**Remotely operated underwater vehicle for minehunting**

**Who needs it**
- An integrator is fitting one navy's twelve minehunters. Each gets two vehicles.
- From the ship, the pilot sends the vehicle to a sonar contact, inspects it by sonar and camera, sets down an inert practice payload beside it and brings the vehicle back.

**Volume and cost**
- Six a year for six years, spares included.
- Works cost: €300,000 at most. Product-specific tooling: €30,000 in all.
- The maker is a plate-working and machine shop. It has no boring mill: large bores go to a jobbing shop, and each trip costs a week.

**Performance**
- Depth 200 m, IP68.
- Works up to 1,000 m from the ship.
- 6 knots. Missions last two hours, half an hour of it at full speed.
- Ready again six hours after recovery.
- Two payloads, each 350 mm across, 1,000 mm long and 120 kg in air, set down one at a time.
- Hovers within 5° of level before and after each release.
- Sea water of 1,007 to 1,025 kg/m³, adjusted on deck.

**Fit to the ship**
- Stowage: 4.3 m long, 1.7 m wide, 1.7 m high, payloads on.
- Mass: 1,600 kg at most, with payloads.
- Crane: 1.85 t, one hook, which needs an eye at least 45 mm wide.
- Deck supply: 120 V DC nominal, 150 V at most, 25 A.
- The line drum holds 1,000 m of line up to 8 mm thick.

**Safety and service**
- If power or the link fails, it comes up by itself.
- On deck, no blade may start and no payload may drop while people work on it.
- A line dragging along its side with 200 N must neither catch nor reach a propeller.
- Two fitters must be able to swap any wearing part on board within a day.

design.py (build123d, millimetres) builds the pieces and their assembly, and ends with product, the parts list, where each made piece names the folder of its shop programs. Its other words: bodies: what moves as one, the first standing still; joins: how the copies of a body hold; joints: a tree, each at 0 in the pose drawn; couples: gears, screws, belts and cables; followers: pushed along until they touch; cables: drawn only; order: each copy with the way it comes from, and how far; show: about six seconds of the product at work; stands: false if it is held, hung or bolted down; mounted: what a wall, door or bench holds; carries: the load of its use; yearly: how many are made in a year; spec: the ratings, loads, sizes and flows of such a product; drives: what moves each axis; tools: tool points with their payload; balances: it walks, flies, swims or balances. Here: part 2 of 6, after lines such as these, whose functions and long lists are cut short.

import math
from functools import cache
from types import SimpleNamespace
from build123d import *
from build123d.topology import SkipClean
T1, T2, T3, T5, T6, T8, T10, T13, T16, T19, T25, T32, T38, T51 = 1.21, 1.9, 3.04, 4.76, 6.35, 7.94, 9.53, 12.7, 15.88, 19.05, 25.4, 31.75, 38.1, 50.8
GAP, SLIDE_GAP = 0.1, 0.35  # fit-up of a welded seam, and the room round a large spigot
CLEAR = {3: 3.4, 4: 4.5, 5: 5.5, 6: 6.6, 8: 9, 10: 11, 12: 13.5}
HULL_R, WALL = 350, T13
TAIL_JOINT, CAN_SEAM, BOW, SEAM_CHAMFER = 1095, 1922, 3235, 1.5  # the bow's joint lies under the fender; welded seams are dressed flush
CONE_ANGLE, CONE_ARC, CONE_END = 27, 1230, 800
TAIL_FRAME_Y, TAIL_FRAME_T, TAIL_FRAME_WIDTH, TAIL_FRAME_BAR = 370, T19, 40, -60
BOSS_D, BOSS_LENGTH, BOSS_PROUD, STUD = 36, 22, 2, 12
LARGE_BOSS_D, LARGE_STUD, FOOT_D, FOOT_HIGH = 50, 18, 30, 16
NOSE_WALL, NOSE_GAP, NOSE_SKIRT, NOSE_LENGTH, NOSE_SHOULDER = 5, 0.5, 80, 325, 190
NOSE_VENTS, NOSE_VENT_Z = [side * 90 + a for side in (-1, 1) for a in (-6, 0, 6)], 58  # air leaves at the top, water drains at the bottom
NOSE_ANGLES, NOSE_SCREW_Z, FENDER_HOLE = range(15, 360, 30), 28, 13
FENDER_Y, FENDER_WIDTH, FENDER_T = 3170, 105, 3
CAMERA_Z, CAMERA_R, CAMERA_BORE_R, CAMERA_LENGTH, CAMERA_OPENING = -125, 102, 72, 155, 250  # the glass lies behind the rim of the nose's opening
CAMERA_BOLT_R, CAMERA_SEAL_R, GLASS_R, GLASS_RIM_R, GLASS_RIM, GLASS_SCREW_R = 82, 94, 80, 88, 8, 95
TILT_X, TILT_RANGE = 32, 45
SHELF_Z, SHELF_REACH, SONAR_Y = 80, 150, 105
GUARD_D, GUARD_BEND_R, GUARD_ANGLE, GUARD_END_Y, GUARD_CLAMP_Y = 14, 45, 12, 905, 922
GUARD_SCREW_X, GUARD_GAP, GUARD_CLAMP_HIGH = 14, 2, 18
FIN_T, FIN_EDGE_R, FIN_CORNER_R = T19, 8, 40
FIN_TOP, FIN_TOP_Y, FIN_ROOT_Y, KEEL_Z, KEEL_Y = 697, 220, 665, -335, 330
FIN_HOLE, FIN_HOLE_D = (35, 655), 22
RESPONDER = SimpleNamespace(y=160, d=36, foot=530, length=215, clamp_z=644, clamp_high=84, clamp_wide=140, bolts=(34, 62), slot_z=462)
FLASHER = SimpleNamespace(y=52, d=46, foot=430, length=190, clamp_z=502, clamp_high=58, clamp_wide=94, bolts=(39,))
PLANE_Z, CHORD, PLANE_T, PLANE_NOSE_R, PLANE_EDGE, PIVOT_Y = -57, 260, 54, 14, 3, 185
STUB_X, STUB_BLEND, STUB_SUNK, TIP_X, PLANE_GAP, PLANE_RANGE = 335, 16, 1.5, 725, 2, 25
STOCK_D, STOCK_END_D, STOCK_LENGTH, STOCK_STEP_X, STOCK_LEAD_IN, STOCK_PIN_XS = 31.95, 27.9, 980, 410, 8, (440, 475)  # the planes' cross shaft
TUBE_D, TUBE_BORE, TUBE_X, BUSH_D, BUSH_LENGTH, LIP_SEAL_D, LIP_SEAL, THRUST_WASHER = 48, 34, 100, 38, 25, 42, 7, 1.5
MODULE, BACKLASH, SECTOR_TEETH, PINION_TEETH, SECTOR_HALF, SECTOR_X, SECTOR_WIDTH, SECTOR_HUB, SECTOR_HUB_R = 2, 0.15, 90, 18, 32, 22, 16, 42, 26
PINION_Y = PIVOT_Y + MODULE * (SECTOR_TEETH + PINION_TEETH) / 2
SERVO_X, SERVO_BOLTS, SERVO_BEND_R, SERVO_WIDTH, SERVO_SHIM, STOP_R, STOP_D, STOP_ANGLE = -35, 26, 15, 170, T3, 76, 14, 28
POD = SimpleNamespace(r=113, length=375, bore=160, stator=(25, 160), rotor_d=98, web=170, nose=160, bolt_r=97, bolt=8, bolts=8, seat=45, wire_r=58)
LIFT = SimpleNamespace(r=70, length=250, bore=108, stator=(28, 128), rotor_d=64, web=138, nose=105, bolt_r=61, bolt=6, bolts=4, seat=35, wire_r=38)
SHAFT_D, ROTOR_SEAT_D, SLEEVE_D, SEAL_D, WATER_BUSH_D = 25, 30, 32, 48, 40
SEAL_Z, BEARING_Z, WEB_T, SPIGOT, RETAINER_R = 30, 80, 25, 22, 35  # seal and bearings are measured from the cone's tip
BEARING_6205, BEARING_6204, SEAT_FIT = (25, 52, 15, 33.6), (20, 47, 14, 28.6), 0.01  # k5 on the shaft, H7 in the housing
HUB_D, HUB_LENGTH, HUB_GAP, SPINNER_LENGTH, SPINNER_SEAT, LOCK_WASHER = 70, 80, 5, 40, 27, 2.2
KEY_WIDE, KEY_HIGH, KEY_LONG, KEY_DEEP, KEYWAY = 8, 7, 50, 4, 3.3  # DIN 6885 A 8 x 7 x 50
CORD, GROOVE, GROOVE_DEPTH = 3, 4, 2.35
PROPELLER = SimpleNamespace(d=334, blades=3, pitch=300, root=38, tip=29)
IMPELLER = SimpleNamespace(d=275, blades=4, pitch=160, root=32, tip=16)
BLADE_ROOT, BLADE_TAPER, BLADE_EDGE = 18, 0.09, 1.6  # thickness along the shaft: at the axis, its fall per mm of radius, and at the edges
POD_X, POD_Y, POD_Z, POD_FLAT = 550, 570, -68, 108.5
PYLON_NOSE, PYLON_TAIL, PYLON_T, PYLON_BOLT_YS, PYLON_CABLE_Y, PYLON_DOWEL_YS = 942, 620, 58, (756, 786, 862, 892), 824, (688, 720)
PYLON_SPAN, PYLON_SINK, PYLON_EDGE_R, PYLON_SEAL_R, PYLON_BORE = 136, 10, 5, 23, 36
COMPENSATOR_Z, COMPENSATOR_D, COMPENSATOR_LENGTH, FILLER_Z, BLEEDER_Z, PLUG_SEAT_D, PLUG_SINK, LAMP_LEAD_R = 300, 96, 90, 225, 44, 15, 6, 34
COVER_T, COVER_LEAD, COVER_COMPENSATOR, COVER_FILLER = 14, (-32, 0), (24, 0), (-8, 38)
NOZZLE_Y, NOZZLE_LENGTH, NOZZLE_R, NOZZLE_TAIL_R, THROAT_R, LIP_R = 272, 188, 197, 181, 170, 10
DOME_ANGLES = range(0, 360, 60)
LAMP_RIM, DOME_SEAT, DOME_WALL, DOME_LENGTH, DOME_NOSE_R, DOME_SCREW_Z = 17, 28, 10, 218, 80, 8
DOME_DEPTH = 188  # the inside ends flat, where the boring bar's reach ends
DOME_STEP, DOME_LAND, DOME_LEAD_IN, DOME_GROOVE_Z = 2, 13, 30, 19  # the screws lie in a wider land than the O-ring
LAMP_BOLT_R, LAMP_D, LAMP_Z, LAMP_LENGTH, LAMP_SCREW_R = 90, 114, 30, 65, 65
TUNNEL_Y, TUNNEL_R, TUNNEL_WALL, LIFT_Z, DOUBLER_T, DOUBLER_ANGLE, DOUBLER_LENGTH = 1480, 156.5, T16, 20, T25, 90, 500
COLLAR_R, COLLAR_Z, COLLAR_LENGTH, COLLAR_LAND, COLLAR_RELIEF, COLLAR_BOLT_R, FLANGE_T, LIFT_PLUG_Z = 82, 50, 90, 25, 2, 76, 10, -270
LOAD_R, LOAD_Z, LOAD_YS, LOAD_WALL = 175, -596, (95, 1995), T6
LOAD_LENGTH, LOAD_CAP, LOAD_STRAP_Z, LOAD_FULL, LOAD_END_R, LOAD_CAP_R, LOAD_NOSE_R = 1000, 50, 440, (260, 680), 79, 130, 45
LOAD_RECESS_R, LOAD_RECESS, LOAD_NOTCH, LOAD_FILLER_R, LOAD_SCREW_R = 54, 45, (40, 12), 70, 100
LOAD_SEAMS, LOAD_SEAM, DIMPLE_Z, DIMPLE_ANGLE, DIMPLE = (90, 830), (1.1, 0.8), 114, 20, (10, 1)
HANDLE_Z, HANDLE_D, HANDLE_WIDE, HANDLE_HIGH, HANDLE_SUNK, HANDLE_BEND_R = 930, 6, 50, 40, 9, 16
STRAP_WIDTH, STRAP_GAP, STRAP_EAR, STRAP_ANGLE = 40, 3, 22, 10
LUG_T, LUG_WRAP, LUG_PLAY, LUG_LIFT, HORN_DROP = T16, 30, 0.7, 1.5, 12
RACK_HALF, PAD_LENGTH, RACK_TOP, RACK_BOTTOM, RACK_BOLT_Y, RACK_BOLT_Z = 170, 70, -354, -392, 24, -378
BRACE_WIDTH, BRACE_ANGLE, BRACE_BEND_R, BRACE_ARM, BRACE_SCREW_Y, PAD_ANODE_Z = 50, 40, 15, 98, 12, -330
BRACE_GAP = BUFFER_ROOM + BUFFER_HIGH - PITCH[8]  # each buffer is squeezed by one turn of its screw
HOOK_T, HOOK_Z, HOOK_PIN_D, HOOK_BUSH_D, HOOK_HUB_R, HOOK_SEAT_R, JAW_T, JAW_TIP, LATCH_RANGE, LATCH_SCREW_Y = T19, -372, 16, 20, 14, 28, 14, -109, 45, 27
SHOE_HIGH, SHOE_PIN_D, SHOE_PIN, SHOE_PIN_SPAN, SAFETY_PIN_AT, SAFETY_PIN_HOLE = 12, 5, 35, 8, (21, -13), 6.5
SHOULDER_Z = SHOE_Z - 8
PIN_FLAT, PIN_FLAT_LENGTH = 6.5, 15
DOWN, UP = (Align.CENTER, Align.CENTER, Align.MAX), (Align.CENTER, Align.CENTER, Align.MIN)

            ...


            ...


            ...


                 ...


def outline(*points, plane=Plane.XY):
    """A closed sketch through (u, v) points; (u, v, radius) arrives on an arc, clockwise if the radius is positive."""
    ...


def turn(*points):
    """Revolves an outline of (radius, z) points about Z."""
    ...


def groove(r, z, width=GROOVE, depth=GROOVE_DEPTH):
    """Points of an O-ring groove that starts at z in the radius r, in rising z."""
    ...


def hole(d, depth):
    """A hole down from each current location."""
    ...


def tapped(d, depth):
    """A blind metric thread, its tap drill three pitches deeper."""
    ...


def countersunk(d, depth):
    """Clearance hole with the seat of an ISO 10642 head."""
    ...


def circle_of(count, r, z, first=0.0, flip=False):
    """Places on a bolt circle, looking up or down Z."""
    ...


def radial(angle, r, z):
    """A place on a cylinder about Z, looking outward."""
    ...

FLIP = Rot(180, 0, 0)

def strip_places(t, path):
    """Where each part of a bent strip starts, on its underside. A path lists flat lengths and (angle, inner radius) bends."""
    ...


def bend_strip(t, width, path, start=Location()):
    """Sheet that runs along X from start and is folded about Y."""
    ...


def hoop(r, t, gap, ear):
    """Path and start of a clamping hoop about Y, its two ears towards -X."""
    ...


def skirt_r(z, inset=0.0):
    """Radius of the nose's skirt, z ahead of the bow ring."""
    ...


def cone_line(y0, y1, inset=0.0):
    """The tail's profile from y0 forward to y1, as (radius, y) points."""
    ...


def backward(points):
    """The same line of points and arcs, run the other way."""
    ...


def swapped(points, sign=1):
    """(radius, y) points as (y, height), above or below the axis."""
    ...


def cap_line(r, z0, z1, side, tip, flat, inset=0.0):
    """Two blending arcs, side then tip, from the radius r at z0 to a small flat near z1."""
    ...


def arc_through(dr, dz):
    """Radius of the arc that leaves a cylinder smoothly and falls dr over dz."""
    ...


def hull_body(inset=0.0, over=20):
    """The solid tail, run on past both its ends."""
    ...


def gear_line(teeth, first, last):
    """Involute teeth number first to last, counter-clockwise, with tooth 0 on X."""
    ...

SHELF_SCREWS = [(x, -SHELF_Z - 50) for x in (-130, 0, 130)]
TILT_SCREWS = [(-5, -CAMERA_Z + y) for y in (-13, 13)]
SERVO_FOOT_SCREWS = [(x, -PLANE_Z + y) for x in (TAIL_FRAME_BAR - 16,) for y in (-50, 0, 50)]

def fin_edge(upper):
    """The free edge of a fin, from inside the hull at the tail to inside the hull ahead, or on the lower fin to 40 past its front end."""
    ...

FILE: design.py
def fin_blank(upper):
    """A plate with its free edge rounded, cut to the tail's profile."""
    edge, sign = fin_edge(upper), 1 if upper else -1
    far = max(edge.vertices(), key=lambda v: v.X)
    with BuildPart() as part:
        with BuildSketch():
            with BuildLine():
                add(edge)
                Polyline((far.X, far.Y), (far.X, 60 * sign), (0, 60 * sign))
            make_face()
        extrude(amount=FIN_T / 2, both=True)
        fillet([e for e in part.edges() if abs(e.center().Z) > 1 and abs(e.center().Y) > 61 and e.center().X < far.X - 1], FIN_EDGE_R)
        extrude(outline((-10, 0), *swapped(cone_line(-10, CONE_END, -GAP), sign), (CONE_END, 0)), amount=FIN_T, both=True, mode=Mode.SUBTRACT)
    return part.part


def clamp_bolts(device):
    return [(device.y + i * y, device.clamp_z + j * (device.clamp_high / 2 - 10)) for y in device.bolts for i in (-1, 1) for j in (-1, 1)]


def fin_windows():
    """The responder's slot, flared where its transducer listens, and the flasher's window."""
    y, half, top = RESPONDER.y, RESPONDER.d / 2 + 2, RESPONDER.clamp_z - RESPONDER.clamp_high / 2
    side = [(half, RESPONDER.slot_z), (half, top - 55), (55, top - 12), (55, top - 2), (half, top - 2), (half, FIN_TOP + 30)]
    with BuildSketch() as sketch:
        Polygon(*[(y + u, v) for u, v in side], *[(y - u, v) for u, v in side[::-1]], align=None)
        fillet([v for v in sketch.vertices() if v.Y < FIN_TOP and (abs(v.X - y) > half + 1 or v.Y < top - 60)], 6)
        with Locations((FLASHER.y, FLASHER.foot + FLASHER.length / 2)):
            RectangleRounded(FLASHER.d + 4, FLASHER.length + 10, 6)
    return sketch.sketch


def make_upper_fin():
    with BuildPart() as part:
        add(fin_blank(True))
        extrude(fin_windows(), amount=FIN_T, both=True, mode=Mode.SUBTRACT)
        with Locations((*FIN_HOLE, FIN_T / 2)):
            hole(FIN_HOLE_D, FIN_T)
        with Locations(*[(*p, FIN_T / 2) for device in (RESPONDER, FLASHER) for p in clamp_bolts(device)]):
            hole(CLEAR[5], FIN_T)
    return part.part


def make_lower_fin():
    with BuildPart() as part:
        add(fin_blank(False))
        split(bisect_by=Plane.YZ.offset(KEEL_Y - GAP), keep=Keep.BOTTOM)
    return part.part


def saddle_path(device):
    """A pipe saddle that lies on the fin and wraps the device."""
    r, bend, land, angle = device.d / 2, 2.0, 2.0, 50.0
    for _ in range(30):
        angle = math.degrees(math.acos((FIN_T / 2 + bend + T2 + land * sin(angle)) / (r + bend + T2)))
    foot = device.clamp_wide / 2 - (r + bend + T2) * sin(angle) - land * cos(angle)
    return [foot, (angle, bend), land, (-2 * angle, r), land, (angle, bend), foot], Pos(-device.clamp_wide / 2, 0, FIN_T / 2)


def saddle(device):
    with BuildPart() as part:
        bend_strip(T2, device.clamp_high, *saddle_path(device))
        with Locations(*[(y - device.y, z - device.clamp_z, FIN_T / 2 + T2) for y, z in clamp_bolts(device)]):
            hole(CLEAR[5], T2)
    return part.part


def make_responder_saddle(): return saddle(RESPONDER)
def make_flasher_saddle(): return saddle(FLASHER)


# ---------------------------------------------------------------- tail planes and their drive
def foil(x):
    """The planes' section at x: thickest at the pivot, from where one arc runs to the trailing edge and another to the round nose."""
    half, centre = PLANE_T / 2, CHORD - PIVOT_Y - PLANE_NOSE_R
    rear, front = arc_through(half - PLANE_EDGE / 2, PIVOT_Y), PLANE_NOSE_R + arc_through(half - PLANE_NOSE_R, centre)
    u, v = centre * front / (front - PLANE_NOSE_R), (front - half) * PLANE_NOSE_R / (front - PLANE_NOSE_R)
    return outline((-PIVOT_Y, PLANE_EDGE / 2), (0, half, rear), (u, v, front), (u, -v, PLANE_NOSE_R), (0, -half, front), (-PIVOT_Y, -PLANE_EDGE / 2, rear), plane=Plane.YZ.offset(x))


def make_tail_plane():
    """Comes off its shaft once two pins are driven out."""
    root = STUB_X + PLANE_GAP
    with BuildPart() as part:
        extrude(foil(0), amount=TIP_X - root, dir=(1, 0, 0))
        with BuildSketch() as plan:
            with Locations((0, CHORD / 2 - PIVOT_Y)):
                Rectangle(2 * (TIP_X - root), CHORD + 2)
            corners = plan.vertices().group_by(Axis.X)[-1].sort_by(Axis.Y)
            fillet(corners[0], 45)
            fillet(plan.vertices().group_by(Axis.X)[-1].sort_by(Axis.Y)[-1], 12)
        extrude(amount=PLANE_T, both=True, mode=Mode.INTERSECT)
        with Locations(Rot(0, -90, 0)):
            hole(32.3, STOCK_STEP_X + STOCK_LEAD_IN - root + 2)
            hole(28.3, STOCK_LENGTH / 2 - root + 2)
        with Locations(*[(x - root, 0, PLANE_T) for x in STOCK_PIN_XS]):
            hole(8.3, 2 * PLANE_T)
    return part.part


def stub(side):
    """The fixed root of a plane, which fairs the bearing tube into the cone; its blend runs out just under the skin, and so ends in a sound edge."""
    with BuildPart() as part:
        extrude(foil(40), amount=STUB_X - 40, dir=(1, 0, 0))
        with Locations((0, -PIVOT_Y, -PLANE_Z)):
            add(hull_body(STUB_SUNK))
        fillet([edge for edge in part.edges(Select.NEW) if edge.length > 20], STUB_BLEND)
        with Locations((0, -PIVOT_Y, -PLANE_Z)):
            add(hull_body(-GAP, 30), mode=Mode.SUBTRACT)
        with Locations(Pos(STUB_X, 0, 0) * Rot(0, 90, 0)):
            hole(TUBE_D + 0.2, STUB_X)
    return part.part if side > 0 else mirror(part.part, Plane.YZ)


def make_port_stub(): return stub(-1)
def make_starboard_stub(): return stub(1)


TUBE_LENGTH = STUB_X - TUBE_X
OUTER_BUSH = TUBE_LENGTH - 2 * LIP_SEAL - BUSH_LENGTH


def make_bearing_tube():
    """The seats of both tubes are bored in line once they are welded in. Two seals lie in the outer end, where they go in after the shaft."""
    r, bore, seat, seal, end = TUBE_D / 2 - 0.1, TUBE_BORE / 2, BUSH_D / 2, LIP_SEAL_D / 2, TUBE_LENGTH
    with BuildPart() as part:
        turn((seat + 0.5, 0), (r - 0.5, 0), (r, 0.5), (r, end - 0.5), (r - 0.5, end), (seal + 0.5, end), (seal, end - 0.5), (seal, OUTER_BUSH + BUSH_LENGTH), (seat, OUTER_BUSH + BUSH_LENGTH),
             (seat, OUTER_BUSH), (bore, OUTER_BUSH), (bore, BUSH_LENGTH), (seat, BUSH_LENGTH), (seat, 0.5))
    return part.part


def make_plane_bush():
    """Knurled; its bore allows for closing in the tube and for swelling."""
    r, bore = BUSH_D / 2 + 0.045, 16.1
    with BuildPart() as part:
        turn((bore + 0.5, -BUSH_LENGTH), (r - 0.5, -BUSH_LENGTH), (r, 1 - BUSH_LENGTH), (r, 0), (bore + 0.5, 0), (bore, -0.5), (bore, 0.5 - BUSH_LENGTH))
    return part.part


SECTOR_PIN_X = SECTOR_X + (SECTOR_WIDTH + SECTOR_HUB) / 2


def make_plane_shaft():
    """The seals pass clear over the pin holes in its thin ends, and ride up a 14 degree lead-in."""
    r, end = STOCK_END_D / 2, STOCK_LENGTH / 2
    half = [(STOCK_D / 2, STOCK_STEP_X), (r, STOCK_STEP_X + STOCK_LEAD_IN), (r, end - 1.5), (r - 1.5, end), (0, end)]
    with BuildPart() as part:
        turn(*[(u, -z) for u, z in half[::-1]], *half)
        with Locations(*[radial(90, STOCK_D, side * x) for x in STOCK_PIN_XS for side in (-1, 1)], radial(0, STOCK_D, SECTOR_PIN_X)):
            hole(8, 2 * STOCK_D)
    return part.part


def sector_blank():
    tip = MODULE * (SECTOR_TEETH / 2 + 1)
    with BuildSketch() as sketch:
        add(outline((0, 0), polar(tip, -SECTOR_HALF), (*polar(tip, SECTOR_HALF), -tip)))
        Circle(SECTOR_HUB_R)
        fillet([v for v in sketch.vertices() if 0 < v.X < 30], 10)
    return sketch.sketch


def make_sector():
    with BuildPart() as part:
        extrude(sector_blank(), amount=SECTOR_WIDTH)
        extrude(outline(*gear_line(SECTOR_TEETH, -9, 9), (0, 60), (-40, 0), (0, -60)), amount=SECTOR_WIDTH, dir=(0, 0, 1), mode=Mode.INTERSECT)
        Cylinder(SECTOR_HUB_R, SECTOR_HUB, align=UP)
        Cylinder(round(STOCK_D) / 2, SECTOR_HUB, align=UP, mode=Mode.SUBTRACT)
        with Locations(radial(0, SECTOR_HUB_R + 1, SECTOR_PIN_X - SECTOR_X)):
            hole(8, 2 * SECTOR_HUB_R + 2)
    return part.part


def make_pinion():
    with BuildPart() as part:
        extrude(outline(*gear_line(PINION_TEETH, 0, PINION_TEETH - 1)), amount=SECTOR_WIDTH + 4, dir=(0, 0, 1))
        Cylinder(14, 36, align=UP)
        Cylinder(7, 36, align=UP, mode=Mode.SUBTRACT)
        with Locations(radial(0, 15, 29)):
            hole(5, 30)
    return part.part


SERVO_WEB_Y = PIVOT_Y + 19
SERVO_PATH = [TAIL_FRAME_Y + TAIL_FRAME_T + SERVO_SHIM - SERVO_BEND_R - SERVO_WEB_Y, (90, SERVO_BEND_R), 40]
STOPS = [polar(STOP_R, side * (SECTOR_HALF + STOP_ANGLE + math.degrees(math.asin(STOP_D / 2 / STOP_R)))) for side in (-1, 1)]


def make_servo_bracket():
    """X runs forward from the web's aft end, Z to port."""
    foot = strip_places(T10, SERVO_PATH)[2]
    with BuildPart() as part:
        bend_strip(T10, SERVO_WIDTH, SERVO_PATH)
        with Locations(*[(PINION_Y - SERVO_WEB_Y + i * SERVO_BOLTS, j * SERVO_BOLTS, T10) for i in (-1, 1) for j in (-1, 1)]):
            hole(CLEAR[6], T10)
        with Locations(*[(PIVOT_Y + y - SERVO_WEB_Y, z, T10) for y, z in STOPS], *[foot * Pos(SERVO_X - x - T10 - SERVO_BEND_R, y + PLANE_Z, T10) for x, y in SERVO_FOOT_SCREWS]):
            hole(CLEAR[8], T10)
    return part.part


def make_servo_shim():
    """Sets the gears' centre distance: the fitter takes it from the sheet, 1 to 5 thick, that gives 0.3 of backlash."""
    with BuildPart() as part:
        with BuildSketch():
            with Locations((SERVO_FOOT_SCREWS[1][0] - 4, -PLANE_Z)):
                RectangleRounded(36, SERVO_WIDTH, 3)
        extrude(amount=SERVO_SHIM)
        with Locations(*[(*p, SERVO_SHIM) for p in SERVO_FOOT_SCREWS]):
            hole(CLEAR[8], SERVO_SHIM)
    return part.part


def make_stop_post():
    length, r = SECTOR_X + SECTOR_WIDTH + 2 - SERVO_X, STOP_D / 2
    with BuildPart() as part:
        turn((0, 0), (11.5, 0), (12, 0.5), (12, 46), (r, 52), (r, length - 1), (r - 1, length), (0, length))
        with Locations(FLIP):
            tapped(8, 18)
    return part.part


# ---------------------------------------------------------------- thrusters
def housing_line(m):
    """A motor housing's bores, from its far end back to the propeller end: resolver, far bearing, stator."""
    r, far, seat = m.bore / 2, m.web + WEB_T, BEARING_6204[1] / 2 + SEAT_FIT / 2
    return [(r + 1, m.length), (r, m.length - 3), (r, far), (26, far), (26, far - 6), (21, far - 6), (21, m.web + 16), (seat, m.web + 16),
            (seat, m.web + 0.5), (seat + 0.5, m.web), (r - 5, m.web), (r - 5, m.stator[1]), (r, m.stator[1]), (r, 3), (r + 1, 0)]


def cone_bolts(m, z, flip=True):
    return circle_of(m.bolts, m.bolt_r, z, 180 / m.bolts, flip)


def pylon_places(side, ys):
    """On the pod's flat, looking at the hull."""
    return [radial(90 + 90 * side, POD_FLAT, y - POD_Y) for y in ys]


GUARD_SCREWS = [Pos(x, POD.r + 1, GUARD_CLAMP_Y - POD_Y) * Rot(-90, 0, 0) for x in (-GUARD_SCREW_X, GUARD_SCREW_X)]


def oil_port(depth):
    """The sunk seat and M8 thread of an oil plug, drilled through to the oil."""
    hole(PLUG_SEAT_D, PLUG_SINK)
    hole(8, PLUG_SINK + 12)
    hole(6.8, depth)


def pod_tube(side):
    with BuildPart() as part:
        turn((POD.r - 1, 0), (POD.r, 1), (POD.r, POD.length - 1), (POD.r - 1, POD.length), *housing_line(POD))
        with Locations(*pylon_places(side, [POD_Y + POD.length / 2])):
            Box(POD.length + 2, POD.r, 10, align=UP, mode=Mode.SUBTRACT)
        with Locations(*cone_bolts(POD, 0)):
            tapped(POD.bolt, 18)
        with Locations(*circle_of(6, LAMP_BOLT_R, POD.length, 30)):
            tapped(6, 14)
        with Locations((-side * POD.wire_r, 0, POD.web + WEB_T)):
            hole(14, WEB_T)
        with Locations(*pylon_places(side, PYLON_BOLT_YS)):
            tapped(12, 17)
        with Locations(*pylon_places(side, PYLON_DOWEL_YS)):
            hole(8, 14)
        with Locations(*pylon_places(side, [PYLON_CABLE_Y])):
            hole(30, LARGE_STUD + 3)
            hole(28, 35)
        with Locations(radial(90, POD.r, COMPENSATOR_Z)):
            hole(30, 8)
            hole(16.5, 40)
        with Locations(radial(90, POD.r, FILLER_Z)):
            oil_port(40)
        with Locations(*GUARD_SCREWS):
            tapped(5, 13)
    return part.part


def make_port_pod_tube(): return pod_tube(-1)
def make_starboard_pod_tube(): return pod_tube(1)


def make_lift_housing():
    m = LIFT
    with BuildPart() as part:
        turn((m.r, 0), (m.r, COLLAR_Z - FLANGE_T), (COLLAR_R, COLLAR_Z - FLANGE_T), (COLLAR_R, COLLAR_Z), (m.r, COLLAR_Z), (m.r, m.length - 1), (m.r - 1, m.length), *housing_line(m))
        with Locations(*cone_bolts(m, 0), *cone_bolts(m, m.length, False)):
            tapped(m.bolt, 14)
        with Locations(*circle_of(4, COLLAR_BOLT_R, COLLAR_Z)):
            hole(CLEAR[6], FLANGE_T)
        with Locations((0, -m.wire_r, m.web + WEB_T)):
            hole(14, WEB_T)
    return part.part


def cone_arc(m):
    return arc_through(m.r - HUB_D / 2, m.nose - 10)


def bleeder(m):
    """Where the air leaves the seal's chamber while a thruster is filled, standing with its shaft up."""
    z, arc = BLEEDER_Z - m.nose, cone_arc(m)
    seat = math.floor(m.r - arc + math.sqrt(arc ** 2 - (z + 10 - PLUG_SEAT_D / 2) ** 2) - 0.5)
    return radial(90, seat + PLUG_SINK, z)


def spigot_line(m):
    """The sealed spigot that enters a motor housing, in rising z from its shoulder."""
    r = m.bore / 2 - 0.03
    return [(r, 0), *groove(r, 9), (r, SPIGOT - 2), (r - 1, SPIGOT)]


def drive_cone(m):
    """Carries the water-wetted bush, the face seal and both thrust bearings."""
    tip, seat = -m.nose, BEARING_6205[1] / 2
    floor = tip + BEARING_Z + 2 * BEARING_6205[2]
    with BuildPart() as part:
        turn((WATER_BUSH_D / 2 + 0.5, tip), (HUB_D / 2, tip), (m.r, -10, -cone_arc(m)), (m.r, 0), *spigot_line(m), (m.bore / 2 - 8, SPIGOT), (m.bore / 2 - 8, floor),
             (seat + 0.5, floor), (seat, floor - 0.5), (seat, tip + BEARING_Z), (SEAL_D / 2, tip + BEARING_Z), (SEAL_D / 2, tip + SEAL_Z), (18, tip + SEAL_Z),
             (18, tip + 20), (WATER_BUSH_D / 2, tip + 20), (WATER_BUSH_D / 2, tip + 0.5))
        with Locations(*cone_bolts(m, tip)):
            hole(CLEAR[m.bolt], m.nose)
        with BuildSketch(Plane.XY.offset(-m.seat)):
            with PolarLocations(m.bolt_r + 15, m.bolts, 180 / m.bolts):
                SlotCenterToCenter(30, 2 * m.bolt - 1)
        extrude(amount=-m.nose, mode=Mode.SUBTRACT)
        with Locations(*circle_of(4, RETAINER_R, floor)):
            tapped(5, 12)
        with Locations(bleeder(m) * Pos(0, 0, PLUG_SEAT_D)):
            hole(PLUG_SEAT_D, PLUG_SEAT_D + 1)
        with Locations(bleeder(m)):
            oil_port(bleeder(m).position.Y - SEAL_D / 2 + 3)
    return part.part


def make_pod_cone(): return drive_cone(POD)
def make_lift_cone(): return drive_cone(LIFT)


def make_lift_cover():
    """Carries lead, compensator and filler within the housing's outline, so that the thruster goes through its collar filled and shut."""
    through = COVER_T + SPIGOT
    with BuildPart() as part:
        turn((0, -COVER_T), (LIFT.r - 3, -COVER_T), (LIFT.r, 3 - COVER_T, -3), (LIFT.r, 0), *spigot_line(LIFT), (0, SPIGOT))
        with Locations(*cone_bolts(LIFT, -COVER_T)):
            hole(CLEAR[6], COVER_T)
        with Locations(*[Pos(*p, -COVER_T) * FLIP for p in (COVER_LEAD, COVER_COMPENSATOR)]):
            hole(16, 14)
            hole(14.5, through)
        with Locations(Pos(*COVER_FILLER, -COVER_T) * FLIP):
            oil_port(through)
    return part.part


def hub_z(m):
    """The middle of the propeller's hub."""
    return -m.nose - HUB_GAP - HUB_LENGTH / 2


def key_seats(m):
    """z of the middle of each keyed part, hub and rotor, and the radius of the shaft there."""
    return [(hub_z(m), SHAFT_D / 2), (sum(m.stator) / 2, ROTOR_SEAT_D / 2)]


def drive_shaft(m):
    end, bearing, r = hub_z(m) - HUB_LENGTH / 2 + 2, BEARING_Z - m.nose, SHAFT_D / 2 - 0.015
    collar, rotor, far = bearing + 2 * BEARING_6205[2], (m.stator[0] + 5, m.stator[1] - 5), m.web + 1
    seat, far_seat = (BEARING_6205[0] + SEAT_FIT) / 2, (BEARING_6204[0] + SEAT_FIT) / 2
    with BuildPart() as part:
        turn((0, end), (r - 1, end), (r, end + 1), *groove(r, -m.nose + 8, 2.65, 1.55), (r, bearing - 1), (seat, bearing - 1), (seat, collar), (16.5, collar), (16.5, rotor[0]),
             (ROTOR_SEAT_D / 2, rotor[0]), (ROTOR_SEAT_D / 2, rotor[1] - 1), (13, rotor[1] + 2), (13, far), (far_seat, far), (far_seat, far + 15), (9, far + 16), (9, far + 18), (6, far + 18), (6, far + 33), (5.5, far + 34), (0, far + 34))
        with Locations(Pos(0, 0, end) * FLIP):
            tapped(10, 22)
        for z, radius in key_seats(m):
            with BuildSketch(Plane.YZ.offset(radius - KEY_DEEP)):
                with Locations((0, z + 5)):
                    SlotOverall(KEY_LONG, KEY_WIDE, rotation=90)
            extrude(amount=KEY_HIGH, mode=Mode.SUBTRACT)
    return part.part


def make_pod_shaft(): return drive_shaft(POD)
def make_lift_shaft(): return drive_shaft(LIFT)


def make_shaft_sleeve():
    """The spinner's screw clamps hub, sleeve and both inner rings against the shaft's collar; the sleeve's own collar backs the seal's spring."""
    length, r, bore = BEARING_Z + HUB_GAP, SLEEVE_D / 2, SHAFT_D / 2
    with BuildPart() as part:
        turn((bore + 0.5, 0), (r - 0.5, 0), (r, 1), (r, length - 2), (20, length - 2), (20, length - 0.5), (16.5, length - 0.5), (16.5, length), (bore + 0.5, length), (bore, length - 1), (bore, 1))
    return part.part


def make_water_bush():
    """Knurled, and shut in by the propeller's hub."""
    r, bore = WATER_BUSH_D / 2 + 0.045, SLEEVE_D / 2 + 0.15
    with BuildPart() as part:
        turn((bore + 0.5, 0), (r, 0), (r, 19), (r - 0.5, 20), (bore, 20), (bore, 0.5))
    return part.part


def make_bearing_retainer():
    with BuildPart() as part:
        turn((22, 0), (43, 0), (43, T6), (22, T6))
        with Locations(*circle_of(4, RETAINER_R, T6)):
            hole(CLEAR[5], T6)
    return part.part


def make_spinner():
    with BuildPart() as part:
        turn((9, -SPINNER_LENGTH), (14, -SPINNER_LENGTH), (HUB_D / 2, -4, -arc_through(HUB_D / 2 - 14, SPINNER_LENGTH - 4)), (HUB_D / 2, 0),
             (5.5, 0), (5.5, -SPINNER_SEAT), (9, -SPINNER_SEAT))
    return part.part


def blade_edge(p):
    """A blade's edge seen along the shaft, as the centre and radius of its arc."""
    radius = 1.25 * p.d
    return RadiusArc(polar(28, p.root), polar(p.d / 2, p.tip), radius, mode=Mode.PRIVATE).arc_center, radius


def blade_sections(p, hand, under=None):
    """Lens-shaped sections of a blade along X, which work alike ahead and astern, about a helicoid of constant pitch; with under, of all that lies below the helicoid down to that z."""
    sections, (centre, radius) = [], blade_edge(p)
    for x in (18, 26, 36, 55, 80, 110, 140, 172):
        half, thick = centre.Y + math.sqrt(radius ** 2 - (x - centre.X) ** 2), BLADE_ROOT - BLADE_TAPER * x
        middle = [(half * s, hand * p.pitch * math.degrees(math.atan2(half * s, x)) / 360, (BLADE_EDGE + (thick - BLADE_EDGE) * (1 - s * s)) / 2) for s in (-1.02, -0.75, -0.4, 0, 0.4, 0.75, 1.02)]
        with BuildSketch(Plane.YZ.offset(x)) as sketch:
            with BuildLine():
                top = Spline(*[(y, z + (t if under is None else 0)) for y, z, t in middle])
                low = Spline(*[(y, z - t) for y, z, t in middle]) if under is None else Line((middle[0][0], under), (middle[-1][0], under))
                Line(top @ 0, low @ 0)
                Line(top @ 1, low @ 1)
            make_face()
        sections.append(sketch.sketch)
    return sections


def blade_plan(p):
    """A blade seen along the shaft: broad-tipped, as a nozzle wants it."""
    r, edge = p.d / 2, blade_edge(p)[1]
    with BuildSketch() as sketch:
        add(outline(polar(28, -p.root), (*polar(r, -p.tip), -edge), (*polar(r, p.tip), -r), (*polar(28, p.root), -edge)))
        fillet([v for v in sketch.vertices() if v.X > r / 2], 28)
    return sketch.sketch


@cache
def wheel_casting(p_name, hand):
    p = {"propeller": PROPELLER, "impeller": IMPELLER}[p_name]
    with BuildPart() as blade:
        loft(blade_sections(p, hand))
        extrude(blade_plan(p), amount=HUB_LENGTH, both=True, mode=Mode.INTERSECT)
    with BuildPart() as part:
        Cylinder(HUB_D / 2, HUB_LENGTH, rotation=(0, 0, 180 / p.blades))
        with PolarLocations(0, p.blades):
            add(blade.part)
    return part.part


def wheel(p_name, hand):
    with BuildPart() as part:
        add(wheel_casting(p_name, hand))
        Cylinder(SHAFT_D / 2, HUB_LENGTH, mode=Mode.SUBTRACT)
        Box(SHAFT_D / 2 + KEYWAY, KEY_WIDE, HUB_LENGTH, align=(Align.MIN, Align.CENTER, Align.CENTER), mode=Mode.SUBTRACT)
    return part.part


def make_port_propeller(): return wheel("propeller", -1)
def make_starboard_propeller(): return wheel("propeller", 1)
def make_impeller(): return wheel("impeller", 1)


NOZZLE_LIP = NOZZLE_LENGTH - LIP_R
NOZZLE_FLARE = 135
NOZZLE_FLARE_R = arc_through(NOZZLE_R - 2 * LIP_R - THROAT_R, NOZZLE_LIP - NOZZLE_FLARE)


def make_nozzle():
    with BuildPart() as part:
        turn((NOZZLE_TAIL_R - 5, 0), (NOZZLE_TAIL_R, 0), (NOZZLE_R, NOZZLE_LIP, -arc_through(NOZZLE_R - NOZZLE_TAIL_R, NOZZLE_LIP)), (NOZZLE_R - LIP_R + 1, NOZZLE_LENGTH - 1, -LIP_R + 1),
             (NOZZLE_R - LIP_R - 1, NOZZLE_LENGTH - 1), (NOZZLE_R - 2 * LIP_R, NOZZLE_LIP, -14), (THROAT_R, NOZZLE_FLARE, -NOZZLE_FLARE_R), (THROAT_R, 50))
    return part.part


def make_nozzle_arm():
    """X is the radius and Y the pod's z; it fits the cone inside and the nozzle's flare outside."""
    on_cone = lambda z: (POD.r - cone_arc(POD) + math.sqrt((cone_arc(POD) + GAP) ** 2 - (z + 10) ** 2), z)
    flare = NOZZLE_Y - POD_Y + NOZZLE_FLARE
    on_flare = lambda s: (THROAT_R + NOZZLE_FLARE_R - math.sqrt((NOZZLE_FLARE_R + GAP) ** 2 - s ** 2), flare + s)
    with BuildPart() as part:
        extrude(outline(on_flare(6), (*on_flare(38), NOZZLE_FLARE_R + GAP), on_cone(-85), (*on_cone(-128), cone_arc(POD) + GAP)), amount=T10, dir=(0, 0, 1))
    return part.part


def pylon_section(play=0.0):
    """X is forward from the cable's bore, Y the height."""
    half, nose, run = PYLON_T / 2, PYLON_NOSE - PYLON_CABLE_Y, PYLON_CABLE_Y - 75 - PYLON_TAIL - PYLON_EDGE_R
    arc = arc_through(half - PYLON_EDGE_R, run)
    rear = arc + PYLON_EDGE_R
    edge = (-75 - run * rear / arc, (rear - half) * PYLON_EDGE_R / arc)
    flank = [edge, (-75, half, rear), (nose - 62, half), (nose - 7, 13.5, arc_through(half - 13.5, 55))]
    low = backward([(u, -v) + tuple(-r for r in rest) for u, v, *rest in flank])
    with BuildSketch() as sketch:
        add(outline((*edge, PYLON_EDGE_R), *flank[1:], (*low[0], 16.5), *low[1:]))
        if play:
            offset(amount=play, kind=Kind.INTERSECTION)
    return sketch.sketch


def pylon_seal(width):
    """An oval ring round the pylon's bolts and cable."""
    with BuildSketch() as sketch:
        span = PYLON_BOLT_YS[-1] - PYLON_BOLT_YS[0]
        SlotCenterToCenter(span, 2 * PYLON_SEAL_R + width)
        SlotCenterToCenter(span, 2 * PYLON_SEAL_R - width, mode=Mode.SUBTRACT)
    return sketch.sketch


def make_pylon():
    """z = 0 is the pod's face. The root passes through the hull and is welded inside and out, so that the hoop load crosses the row of holes in solid metal"""
    with BuildPart() as part:
        extrude(pylon_section(), amount=PYLON_SPAN, dir=(0, 0, -1))
        extrude(pylon_seal(GROOVE), amount=-GROOVE_DEPTH, mode=Mode.SUBTRACT)
        with Locations(*[Pos(y - PYLON_CABLE_Y, 0, -PYLON_SPAN) * FLIP for y in PYLON_BOLT_YS]):
            hole(CLEAR[12], PYLON_SPAN)
            hole(20, PYLON_SINK)
        hole(PYLON_BORE, PYLON_SPAN)
        with Locations(*[(y - PYLON_CABLE_Y, 0, 0) for y in PYLON_DOWEL_YS]):
            hole(8, 14)
    return part.part

def make_lamp_head():
    """Shuts the motor's oil space and carries lamp and dome. The feed-through goes in from the oil side, and leaves the pocket free for the lamp's plugs."""
    r, top, step = POD.r - DOME_WALL - 0.1, LAMP_RIM + DOME_SEAT, LAMP_RIM + DOME_LAND - 0.5
    wide = r + DOME_STEP
    with BuildPart() as part:
        turn((0, -SPIGOT), *[(u, -z) for u, z in spigot_line(POD)[::-1]], (POD.r, 0), (POD.r, LAMP_RIM), (wide, LAMP_RIM), (wide, step), (r, step + DOME_STEP), *groove(r, LAMP_RIM + DOME_GROOVE_Z), (r, top - 2), (r - 1, top),
             (LAMP_D / 2 + 0.25, top), (LAMP_D / 2 + 0.25, LAMP_Z), (45, LAMP_Z), (45, 0), (0, 0))
        with Locations((0, -LAMP_LEAD_R, 0)):
            hole(16, SPIGOT)
        with Locations(*circle_of(6, LAMP_BOLT_R, top, 30)):
            hole(CLEAR[6], top)
            hole(13, 8)
        with Locations(*circle_of(3, LAMP_SCREW_R, top, 90)):
            tapped(5, 14)
        with Locations(*[radial(a, wide, LAMP_RIM + DOME_SCREW_Z) for a in DOME_ANGLES]):
            tapped(5, 14)
    return part.part


def make_lamp_dome():
    """Its screw holes pass 1.4 mm clear of the O-ring, which only the cone behind them squeezes."""
    tip, bore = DOME_LENGTH - DOME_NOSE_R - 33, POD.r - DOME_WALL
    mouth = bore + DOME_STEP
    side = (POD.r ** 2 + tip ** 2 - DOME_NOSE_R ** 2) / (2 * (POD.r - DOME_NOSE_R))
    floor_r = math.sqrt((DOME_NOSE_R - DOME_WALL) ** 2 - (DOME_DEPTH - DOME_LENGTH + DOME_NOSE_R) ** 2)
    outer, inner = (cap_line(POD.r, 33, DOME_LENGTH, side, DOME_NOSE_R, flat, inset) for flat, inset in ((4, 0), (floor_r, DOME_WALL)))
    with BuildPart() as part:
        turn((mouth + 1, 0), (POD.r, 0), *outer, (0, outer[-1][1]), (0, inner[-1][1]), *backward(inner), (bore, DOME_LAND + DOME_STEP / tan(DOME_LEAD_IN)), (mouth, DOME_LAND), (mouth, 2))
        with Locations(*[radial(a, POD.r + 1, DOME_SCREW_Z) for a in DOME_ANGLES]):
            hole(CLEAR[5], DOME_WALL + 3)
    return part.part


def make_lamp_ring():
    with BuildPart() as part:
        turn((50, 0), (73, 0), (73, T5), (50, T5))
        with Locations(*circle_of(3, LAMP_SCREW_R, T5, 90)):
            hole(CLEAR[5], T5)
    return part.part


def tunnel_end(angle):
    """Half the tunnel's length, where its outside meets the hull's skin."""
    return math.sqrt(HULL_R ** 2 - (TUNNEL_R * cos(angle)) ** 2)


def make_tunnel():
    with BuildPart() as part:
        turn((TUNNEL_R - TUNNEL_WALL, -HULL_R - 5), (TUNNEL_R, -HULL_R - 5), (TUNNEL_R, HULL_R + 5), (TUNNEL_R - TUNNEL_WALL, HULL_R + 5))
        for sign in (-1, 1):
            for first in (10, 100, 190, 280):
                angles = [first + 7.5 * k for k in range(13)]
                cuts = [Wire.make_polygon([(*polar(r, a), sign * z) for r, z in ((130, tunnel_end(a)), (170, tunnel_end(a)), (170, HULL_R + 20), (130, HULL_R + 20))]) for a in angles]
                add(Solid.make_loft(cuts), mode=Mode.SUBTRACT)
        with Locations(radial(-90, TUNNEL_R + 5, LIFT_PLUG_Z)):
            hole(BOSS_D, 3 * WALL)
    return part.part


def make_lift_collar():
    """Its face and its short land are cut after welding; the rest of the bore stands clear of the housing."""
    land, clear = LIFT.r + 0.1, LIFT.r + COLLAR_RELIEF
    with BuildPart() as part:
        turn((land + 1, 0), (COLLAR_R, 0), (COLLAR_R, COLLAR_LENGTH), (clear, COLLAR_LENGTH), (clear, COLLAR_LAND + 2 * COLLAR_RELIEF), (land, COLLAR_LAND), (land, 1))
        with Locations(*circle_of(4, COLLAR_BOLT_R, 0, 0, True)):
            tapped(6, 14)
    return part.part


def make_tunnel_strut():
    with BuildPart() as part:
        extrude(outline((COLLAR_R + GAP, 10), (TUNNEL_R - TUNNEL_WALL - GAP, 0), (TUNNEL_R - TUNNEL_WALL - GAP, COLLAR_LENGTH), (COLLAR_R + GAP, COLLAR_LENGTH - 10)), amount=T10, dir=(0, 0, 1))
    return part.part


# ---------------------------------------------------------------- nose
def nose_line(inset):
    run, dr = NOSE_LENGTH - NOSE_SKIRT - NOSE_SHOULDER, skirt_r(NOSE_SKIRT) - NOSE_SHOULDER
    return cap_line(skirt_r(NOSE_SKIRT), NOSE_SKIRT, NOSE_LENGTH, NOSE_SHOULDER, NOSE_SHOULDER + arc_through(run, dr), 10, inset)


def make_nose():
    """Free-flooding, and of a plastic that the sonar looks through."""
    outer, inner = nose_line(0), nose_line(NOSE_WALL)
    with BuildPart() as part:
        turn((skirt_r(NOSE_GAP, NOSE_WALL), NOSE_GAP), (skirt_r(NOSE_GAP), NOSE_GAP), *outer, (0, outer[-1][1]), (0, inner[-1][1]), *backward(inner))
        with Locations((0, -CAMERA_Z, NOSE_LENGTH)):
            hole(CAMERA_OPENING, NOSE_LENGTH / 2)
        with Locations(*[radial(a, skirt_r(NOSE_SCREW_Z), NOSE_SCREW_Z) for a in NOSE_ANGLES]):
            countersunk(5, 2 * NOSE_WALL)
        with Locations(*[radial(a, HULL_R, NOSE_VENT_Z) for a in NOSE_VENTS]):
            hole(20, 3 * NOSE_WALL)
    return part.part


def make_fender():
    """A rubber band that is glued to the nose and comes off with it; the key reaches the nose's screws through its holes."""
    with BuildPart() as part:
        turn((HULL_R, 0), (HULL_R + FENDER_T, 0), (HULL_R + FENDER_T, FENDER_WIDTH), (HULL_R, FENDER_WIDTH))
        with Locations(*[radial(a, HULL_R + FENDER_T + 1, BOW + NOSE_SCREW_Z - FENDER_Y) for a in NOSE_ANGLES]):
            hole(FENDER_HOLE, 3 * FENDER_T)
    return part.part


def make_camera_housing():
    inner, outer, top = GLASS_R - GROOVE / 2, GLASS_R + GROOVE / 2, CAMERA_LENGTH
    with BuildPart() as part:
        turn((CAMERA_BORE_R, 0), (CAMERA_R, 0), (CAMERA_R, top), (CAMERA_BORE_R, top))
        revolve(outline((inner, top), (inner, top - GROOVE_DEPTH), (outer, top - GROOVE_DEPTH), (outer, top), plane=Plane.XZ), Axis.Z, mode=Mode.SUBTRACT)
        with Locations(*circle_of(6, CAMERA_BOLT_R, 0, 0, True)):
            tapped(6, 15)
        with Locations(*circle_of(6, GLASS_SCREW_R, top)):
            tapped(5, 12)
    return part.part


def make_glass_ring():
    """Of acetal, so that no metal bears on the glass."""
    with BuildPart() as part:
        turn((GLASS_RIM_R + 0.2, 0), (CAMERA_R, 0), (CAMERA_R, 14), (CAMERA_R - 1, 15), (GLASS_R + 1, 15), (GLASS_R + 1, GLASS_RIM), (GLASS_RIM_R + 0.2, GLASS_RIM))
        with Locations(*circle_of(6, GLASS_SCREW_R, 15)):
            hole(CLEAR[5], 15)
    return part.part


TILT_PATH, TILT_START = [TILT_X + 16 - 4, (90, 4), CAMERA_LENGTH + 18 - T3 - 4], Pos(-16, 0, 0)


def make_tilt_bracket():
    with BuildPart() as part:
        bend_strip(T3, 44, TILT_PATH, TILT_START)
        with Locations(*[(x, y + CAMERA_Z, T3) for x, y in TILT_SCREWS]):
            hole(CLEAR[5], T3)
        with Locations(Pos(TILT_X + T3, 0, CAMERA_LENGTH) * Rot(0, 90, 0)):
            hole(24, T3)
            with Locations((22, -12, 0), (22, 12, 0)):
                hole(CLEAR[3], T3)
    return part.part


CRADLE_X, CRADLE_DROP = TILT_X - 3, 22
CRADLE_PATH, CRADLE_START = [CRADLE_X - T2 - 2 + 16, (90, 2), CRADLE_DROP + 10], Pos(-16, 0, -CRADLE_DROP - T2)


def make_camera_cradle():
    """X is the tilt axis; the camera stands on the lower leg."""
    with BuildPart() as part:
        bend_strip(T2, 36, CRADLE_PATH, CRADLE_START)
        with Locations((0, -10, -CRADLE_DROP), (0, 10, -CRADLE_DROP)):
            hole(CLEAR[3], T2)
        with Locations(*[Pos(CRADLE_X, y, 0) * Rot(0, 90, 0) for y in (-7, 7)]):
            hole(CLEAR[3], T2)
    return part.part


SHELF_PATH = [SHELF_REACH - T5 - 6.5, (90, 6.5), 65]
RECEIVER_SCREWS, PROJECTOR_SCREWS = (-145, 145), (-80, 80)


def make_sonar_shelf():
    """X runs aft from the shelf's front edge."""
    with BuildPart() as part:
        bend_strip(T5, 320, SHELF_PATH)
        with Locations(*[(SHELF_REACH - SONAR_Y, x, T5) for x in RECEIVER_SCREWS]):
            hole(CLEAR[6], T5)
        with Locations(*[(SHELF_REACH - SONAR_Y, x, T5) for x in PROJECTOR_SCREWS]):
            countersunk(5, T5)
        with Locations(*[Pos(SHELF_REACH, x, -y - SHELF_Z) * Rot(0, 90, 0) for x, y in SHELF_SCREWS]):
            hole(CLEAR[8], T5)
    return part.part


# ---------------------------------------------------------------- racks and inert payloads
RACK_YS = [y + LOAD_STRAP_Z for y in LOAD_YS]
PAD_YS = [y + side * RACK_HALF for y in RACK_YS for side in (-1, 1)]


def keel_pad(y, anode=False):
    """Welded under the hull at y; side plates are bolted across it and a brace under it."""
    top = [(p[0] - y, *p[1:]) for p in swapped(cone_line(y - PAD_LENGTH / 2, y + PAD_LENGTH / 2, -GAP), -1)]
    with BuildPart() as part:
        extrude(outline(*top, (PAD_LENGTH / 2, RACK_BOTTOM), (-PAD_LENGTH / 2, RACK_BOTTOM)), amount=T38 / 2, both=True)
        with Locations(*[(side * RACK_BOLT_Y, RACK_BOLT_Z, T38 / 2) for side in (-1, 1)]):
            hole(CLEAR[8], T38)
        with Locations(*[Pos(side * BRACE_SCREW_Y, RACK_BOTTOM, 0) * Rot(90, 0, 0) for side in (-1, 1)]):
            tapped(8, 18)
        if anode:
            with Locations(Pos(0, PAD_ANODE_Z, -T38 / 2) * FLIP):
                tapped(8, 14)
    return part.part


def make_aft_keel_pad(): return keel_pad(PAD_YS[0], anode=True)
def make_cone_keel_pad(): return keel_pad(PAD_YS[1])
def make_keel_pad(): return keel_pad(PAD_YS[2])


RACK_ANODE_Y = -85


def make_rack_plate():
    """Two horns take the payload's lug between them, so that drag and surge can't push it off the hook. On deck a 6 mm safety pin goes through both plates and the shut hook."""
    low, stop, half = RACK_BOTTOM - HOOK_Z, SHOULDER_Z + LUG_LIFT - HOOK_Z, LUG_T / 2 + LUG_PLAY
    horn = [(half, stop), (half, stop - HORN_DROP + 3), (half + 3, stop - HORN_DROP), (24, stop - HORN_DROP), (55, low)]
    with BuildPart() as part:
        with BuildSketch() as sketch:
            with Locations((0, (RACK_TOP + RACK_BOTTOM) / 2 - HOOK_Z)):
                RectangleRounded(2 * RACK_HALF + PAD_LENGTH + 4, RACK_TOP - RACK_BOTTOM, 4)
            Polygon(*horn, *[(-u, v) for u, v in horn[::-1]], align=None)
            fillet([v for v in sketch.vertices() if abs(v.X) < half + 1 and v.Y > stop - 1], 1.5)
        extrude(amount=T10)
        with Locations(*[(i * RACK_HALF + j * RACK_BOLT_Y, RACK_BOLT_Z - HOOK_Z, T10) for i in (-1, 1) for j in (-1, 1)]):
            hole(CLEAR[8], T10)
        with Locations((0, 0, T10)):
            hole(HOOK_BUSH_D, T10)
        with Locations((-LATCH_SCREW_Y, 0, T10), (LATCH_SCREW_Y, 0, T10)):
            hole(5, T10)
        with Locations((RACK_ANODE_Y, 0, T10)):
            hole(8, T10)
        with Locations((*SAFETY_PIN_AT, T10)):
            hole(SAFETY_PIN_HOLE, T10)
    return part.part


BRACE_Z = RACK_BOTTOM - T10
BRACE_FLAT = (LOAD_R + BRACE_GAP - BRACE_BEND_R - (BRACE_Z - LOAD_Z - BRACE_BEND_R) * cos(BRACE_ANGLE)) / sin(BRACE_ANGLE)
BRACE_PATH = [BRACE_ARM, (-BRACE_ANGLE, BRACE_BEND_R), 2 * BRACE_FLAT, (-BRACE_ANGLE, BRACE_BEND_R), BRACE_ARM]
BRACE_START = Pos(-BRACE_FLAT, 0, 0) * strip_places(T10, BRACE_PATH)[2].inverse()
BRACE_REACH = Plane(BRACE_START).to_local_coords(Vector(0, 0, LOAD_Z - BRACE_Z)).X  # from an arm's tip to where it is nearest to the payload
BRACE_TIPS = [Rot(0, 0, a) * BRACE_START * Pos(BRACE_REACH, 0, 0) for a in (0, 180)]


def make_sway_brace():
    """Once the hook has shut, the rubber buffer in each arm is screwed down one turn past touching, to 175 N, and locked. Two turns more bring the screw's head down on its nut, at 525 N."""
    with BuildPart() as part:
        bend_strip(T10, BRACE_WIDTH, BRACE_PATH, BRACE_START)
        with Locations(*[Pos(0, side * BRACE_SCREW_Y, 0) * FLIP for side in (-1, 1)]):
            countersunk(8, T10)
        with Locations(*[tip * FLIP for tip in BRACE_TIPS]):
            hole(8, T10)
    return part.part


# Release torque: friction of 0.3 under the bronze shoe and 0.15 in the bushes makes an arm of 9.6 mm. The payload's 417 N in the sea and the buffers' 540 N ask 9.2 N m of the actuator's 15,
# and 14.5 N m if sand brings the friction to 0.5. The payload's whole weight on deck asks 17 N m of its peak of 22, and all four buffers screwed to their stops 19.5.
def make_hook():
    """The jaw is an arc about the pivot, on which the lug's shoe bears, so that the load can't turn it open and the actuator never lifts it. It shuts with 1.5 mm to spare while the trolley holds the lug's shoulders against the rack."""
    hub, out = HOOK_HUB_R, HOOK_SEAT_R + JAW_T
    with BuildPart() as part:
        with BuildSketch() as sketch:
            add(outline(polar(hub, 42), (*polar(hub, 170), -hub), (*polar(hub, -45), -hub), polar(HOOK_SEAT_R, -65), (*polar(HOOK_SEAT_R, JAW_TIP), HOOK_SEAT_R),
                        polar(out - 6, JAW_TIP), polar(out, -103), (*polar(out, -40), -out), (30, -8)))
            fillet([v for v in sketch.vertices() if 4 < v.X < hub and v.Y < 0], 3)
            fillet([v for v in sketch.vertices() if v.X > 25], 8)
        extrude(amount=HOOK_T, dir=(0, 0, 1))
        Cylinder(HOOK_PIN_D / 2, HOOK_T, align=UP, mode=Mode.SUBTRACT)
        with Locations(radial(180, hub + 1, HOOK_T / 2)):
            hole(4, 3 * hub)
        with Locations((*SAFETY_PIN_AT, HOOK_T)):
            hole(SAFETY_PIN_HOLE, HOOK_T)
    return part.part


def make_hook_pin():
    """Its flat end sits in the latch actuator's output."""
    r, start, end = HOOK_PIN_D / 2 - 0.05, -T38 / 2 - T10, T38 / 2 + T10 + 16
    with BuildPart() as part:
        turn((0, start), (r - 0.5, start), (r, start + 0.5), (r, end - 0.5), (r - 0.5, end), (0, end))
        with Locations((PIN_FLAT, 0, end - PIN_FLAT_LENGTH)):
            Box(4, HOOK_PIN_D, PIN_FLAT_LENGTH, align=(Align.MIN, Align.CENTER, Align.MIN), mode=Mode.SUBTRACT)
        with Locations(radial(0, r + 1, 0)):
            hole(4, HOOK_PIN_D + 2)
    return part.part


def make_hook_bush():
    r, bore, inner = HOOK_BUSH_D / 2 + 0.025, HOOK_PIN_D / 2, (HOOK_T - T38) / 2 + 0.15
    with BuildPart() as part:
        turn((bore + 0.5, inner), (12, inner), (12, 0), (r, 0), (r, T10 - 0.8), (r - 0.5, T10 - 0.3), (bore, T10 - 0.3), (bore, inner + 0.5))
    return part.part


def load_line(front, inset=0.0):
    """A payload shell's profile, from its flat end to the seam under the strap."""
    full, end, r = (LOAD_FULL[1], LOAD_LENGTH, LOAD_NOSE_R) if front else (LOAD_FULL[0], LOAD_CAP, LOAD_CAP_R)
    sign, arc = 1 if front else -1, arc_through(LOAD_R - r, end - full)
    z = end - sign * inset
    return [(LOAD_R - arc + math.sqrt((arc - inset) ** 2 - (z - full) ** 2), z), (LOAD_R - inset, full, sign * (arc - inset)), (LOAD_R - inset, LOAD_STRAP_Z)]


def on_payload(angle, z):
    """A place on a payload's curved nose or tail, looking outward."""
    front = z > LOAD_STRAP_Z
    arc, full = abs(load_line(front)[1][2]), LOAD_FULL[front]
    return radial(angle, LOAD_R - arc, full) * Rot(0, -math.degrees(math.asin((z - full) / arc)), 0) * Pos(0, 0, arc)


def seam_floor(z):
    return round(on_payload(0, z).position.X - LOAD_SEAM[1], 1)


def girth_seam(z):
    """A fine groove round a payload's shell."""
    half, floor = LOAD_SEAM[0] / 2, seam_floor(z)
    revolve(outline((floor, z - half), (LOAD_R, z - half), (LOAD_R, z + half), (floor, z + half), plane=Plane.XZ), Axis.Z, mode=Mode.SUBTRACT)


HANDLE_SEAT = on_payload(-90, HANDLE_Z)
CAP_SLOPE = math.degrees(math.atan2(LOAD_CAP_R - LOAD_END_R, LOAD_CAP - 4))
CAP_EYE = radial(-90, (LOAD_END_R + LOAD_CAP_R) / 2, (LOAD_CAP - 4) / 2) * Rot(0, CAP_SLOPE, 0)
CAP_SCREW_Z = LOAD_CAP - 18


def make_payload_nose():
    outer, inner = load_line(True), load_line(True, LOAD_WALL)
    with BuildPart() as part:
        turn((0, outer[0][1]), *outer, *backward(inner), (0, inner[0][1]))
        girth_seam(LOAD_SEAMS[1])
        with Locations(*[HANDLE_SEAT * Pos(0, side * HANDLE_WIDE / 2, 1) for side in (-1, 1)]):
            hole(HANDLE_D + 0.2, HANDLE_SUNK + 4)
    return part.part


HANDLE_POINTS = [(0, -HANDLE_WIDE / 2, -HANDLE_SUNK), (0, -HANDLE_WIDE / 2, HANDLE_HIGH), (0, HANDLE_WIDE / 2, HANDLE_HIGH), (0, HANDLE_WIDE / 2, -HANDLE_SUNK)]


def make_payload_handle():
    with BuildPart() as part:
        with BuildLine() as line:
            FilletPolyline(*HANDLE_POINTS, radius=HANDLE_BEND_R)
        with BuildSketch(Plane(HANDLE_POINTS[0])):
            Circle(HANDLE_D / 2)
        sweep(path=line.line)
    return part.part


def make_payload_tail():
    outer, inner = load_line(False), load_line(False, LOAD_WALL)
    with BuildPart() as part:
        turn((LOAD_FILLER_R, outer[0][1]), *outer, *backward(inner), (LOAD_FILLER_R, inner[0][1]))
        girth_seam(LOAD_SEAMS[0])
        with Locations(*[on_payload(side * DIMPLE_ANGLE - 90, DIMPLE_Z) for side in (-1, 1)]):
            hole(*DIMPLE)
            with Locations((0, 0, -DIMPLE[1])):
                Cone(0, DIMPLE[0] / 2, 0.3 * DIMPLE[0], align=DOWN, mode=Mode.SUBTRACT)
        with Locations(*circle_of(4, LOAD_SCREW_R, LOAD_CAP, 45, True)):
            hole(6, LOAD_WALL)
    return part.part


def cap_notch():
    with BuildSketch() as sketch:
        with Locations((0, -LOAD_END_R + 5)):
            RectangleRounded(LOAD_NOTCH[0], 72, 7)
    return sketch.sketch


def make_payload_cap():
    r = LOAD_FILLER_R - 0.2
    with BuildPart() as part:
        turn((LOAD_RECESS_R + 3, 0), (LOAD_END_R, 0), (LOAD_CAP_R, LOAD_CAP - 4), (LOAD_CAP_R, LOAD_CAP), (r, LOAD_CAP), (r, LOAD_CAP + 9), (r - 1, LOAD_CAP + 10), (0, LOAD_CAP + 10),
             (0, LOAD_RECESS), (LOAD_RECESS_R, LOAD_RECESS), (LOAD_RECESS_R, 3))
        with Locations(*circle_of(4, LOAD_SCREW_R, 0, 45, True)):
            hole(CLEAR[6], LOAD_CAP)
            hole(11, CAP_SCREW_Z)
        with Locations(CAP_EYE):
            tapped(6, 12)
        extrude(cap_notch(), amount=LOAD_NOTCH[1], mode=Mode.SUBTRACT)
    return part.part


def make_payload_plug():
    """A blank brass cup in the cap's recess."""
    r = LOAD_RECESS_R - 0.05
    with BuildPart() as part:
        turn((r - 4, LOAD_NOTCH[1]), (r, LOAD_NOTCH[1]), (r, LOAD_RECESS - 1), (r - 1, LOAD_RECESS), (0, LOAD_RECESS), (0, LOAD_RECESS - 6), (r - 4, LOAD_RECESS - 6))
    return part.part


STRAP_PATH, STRAP_START = hoop(LOAD_R, T2, STRAP_GAP, STRAP_EAR)
STRAP_BOLT_X, STRAP_BOLTS, STRAP_BLOCK = STRAP_START.position.X + STRAP_EAR - 7, (-8, 8), 16
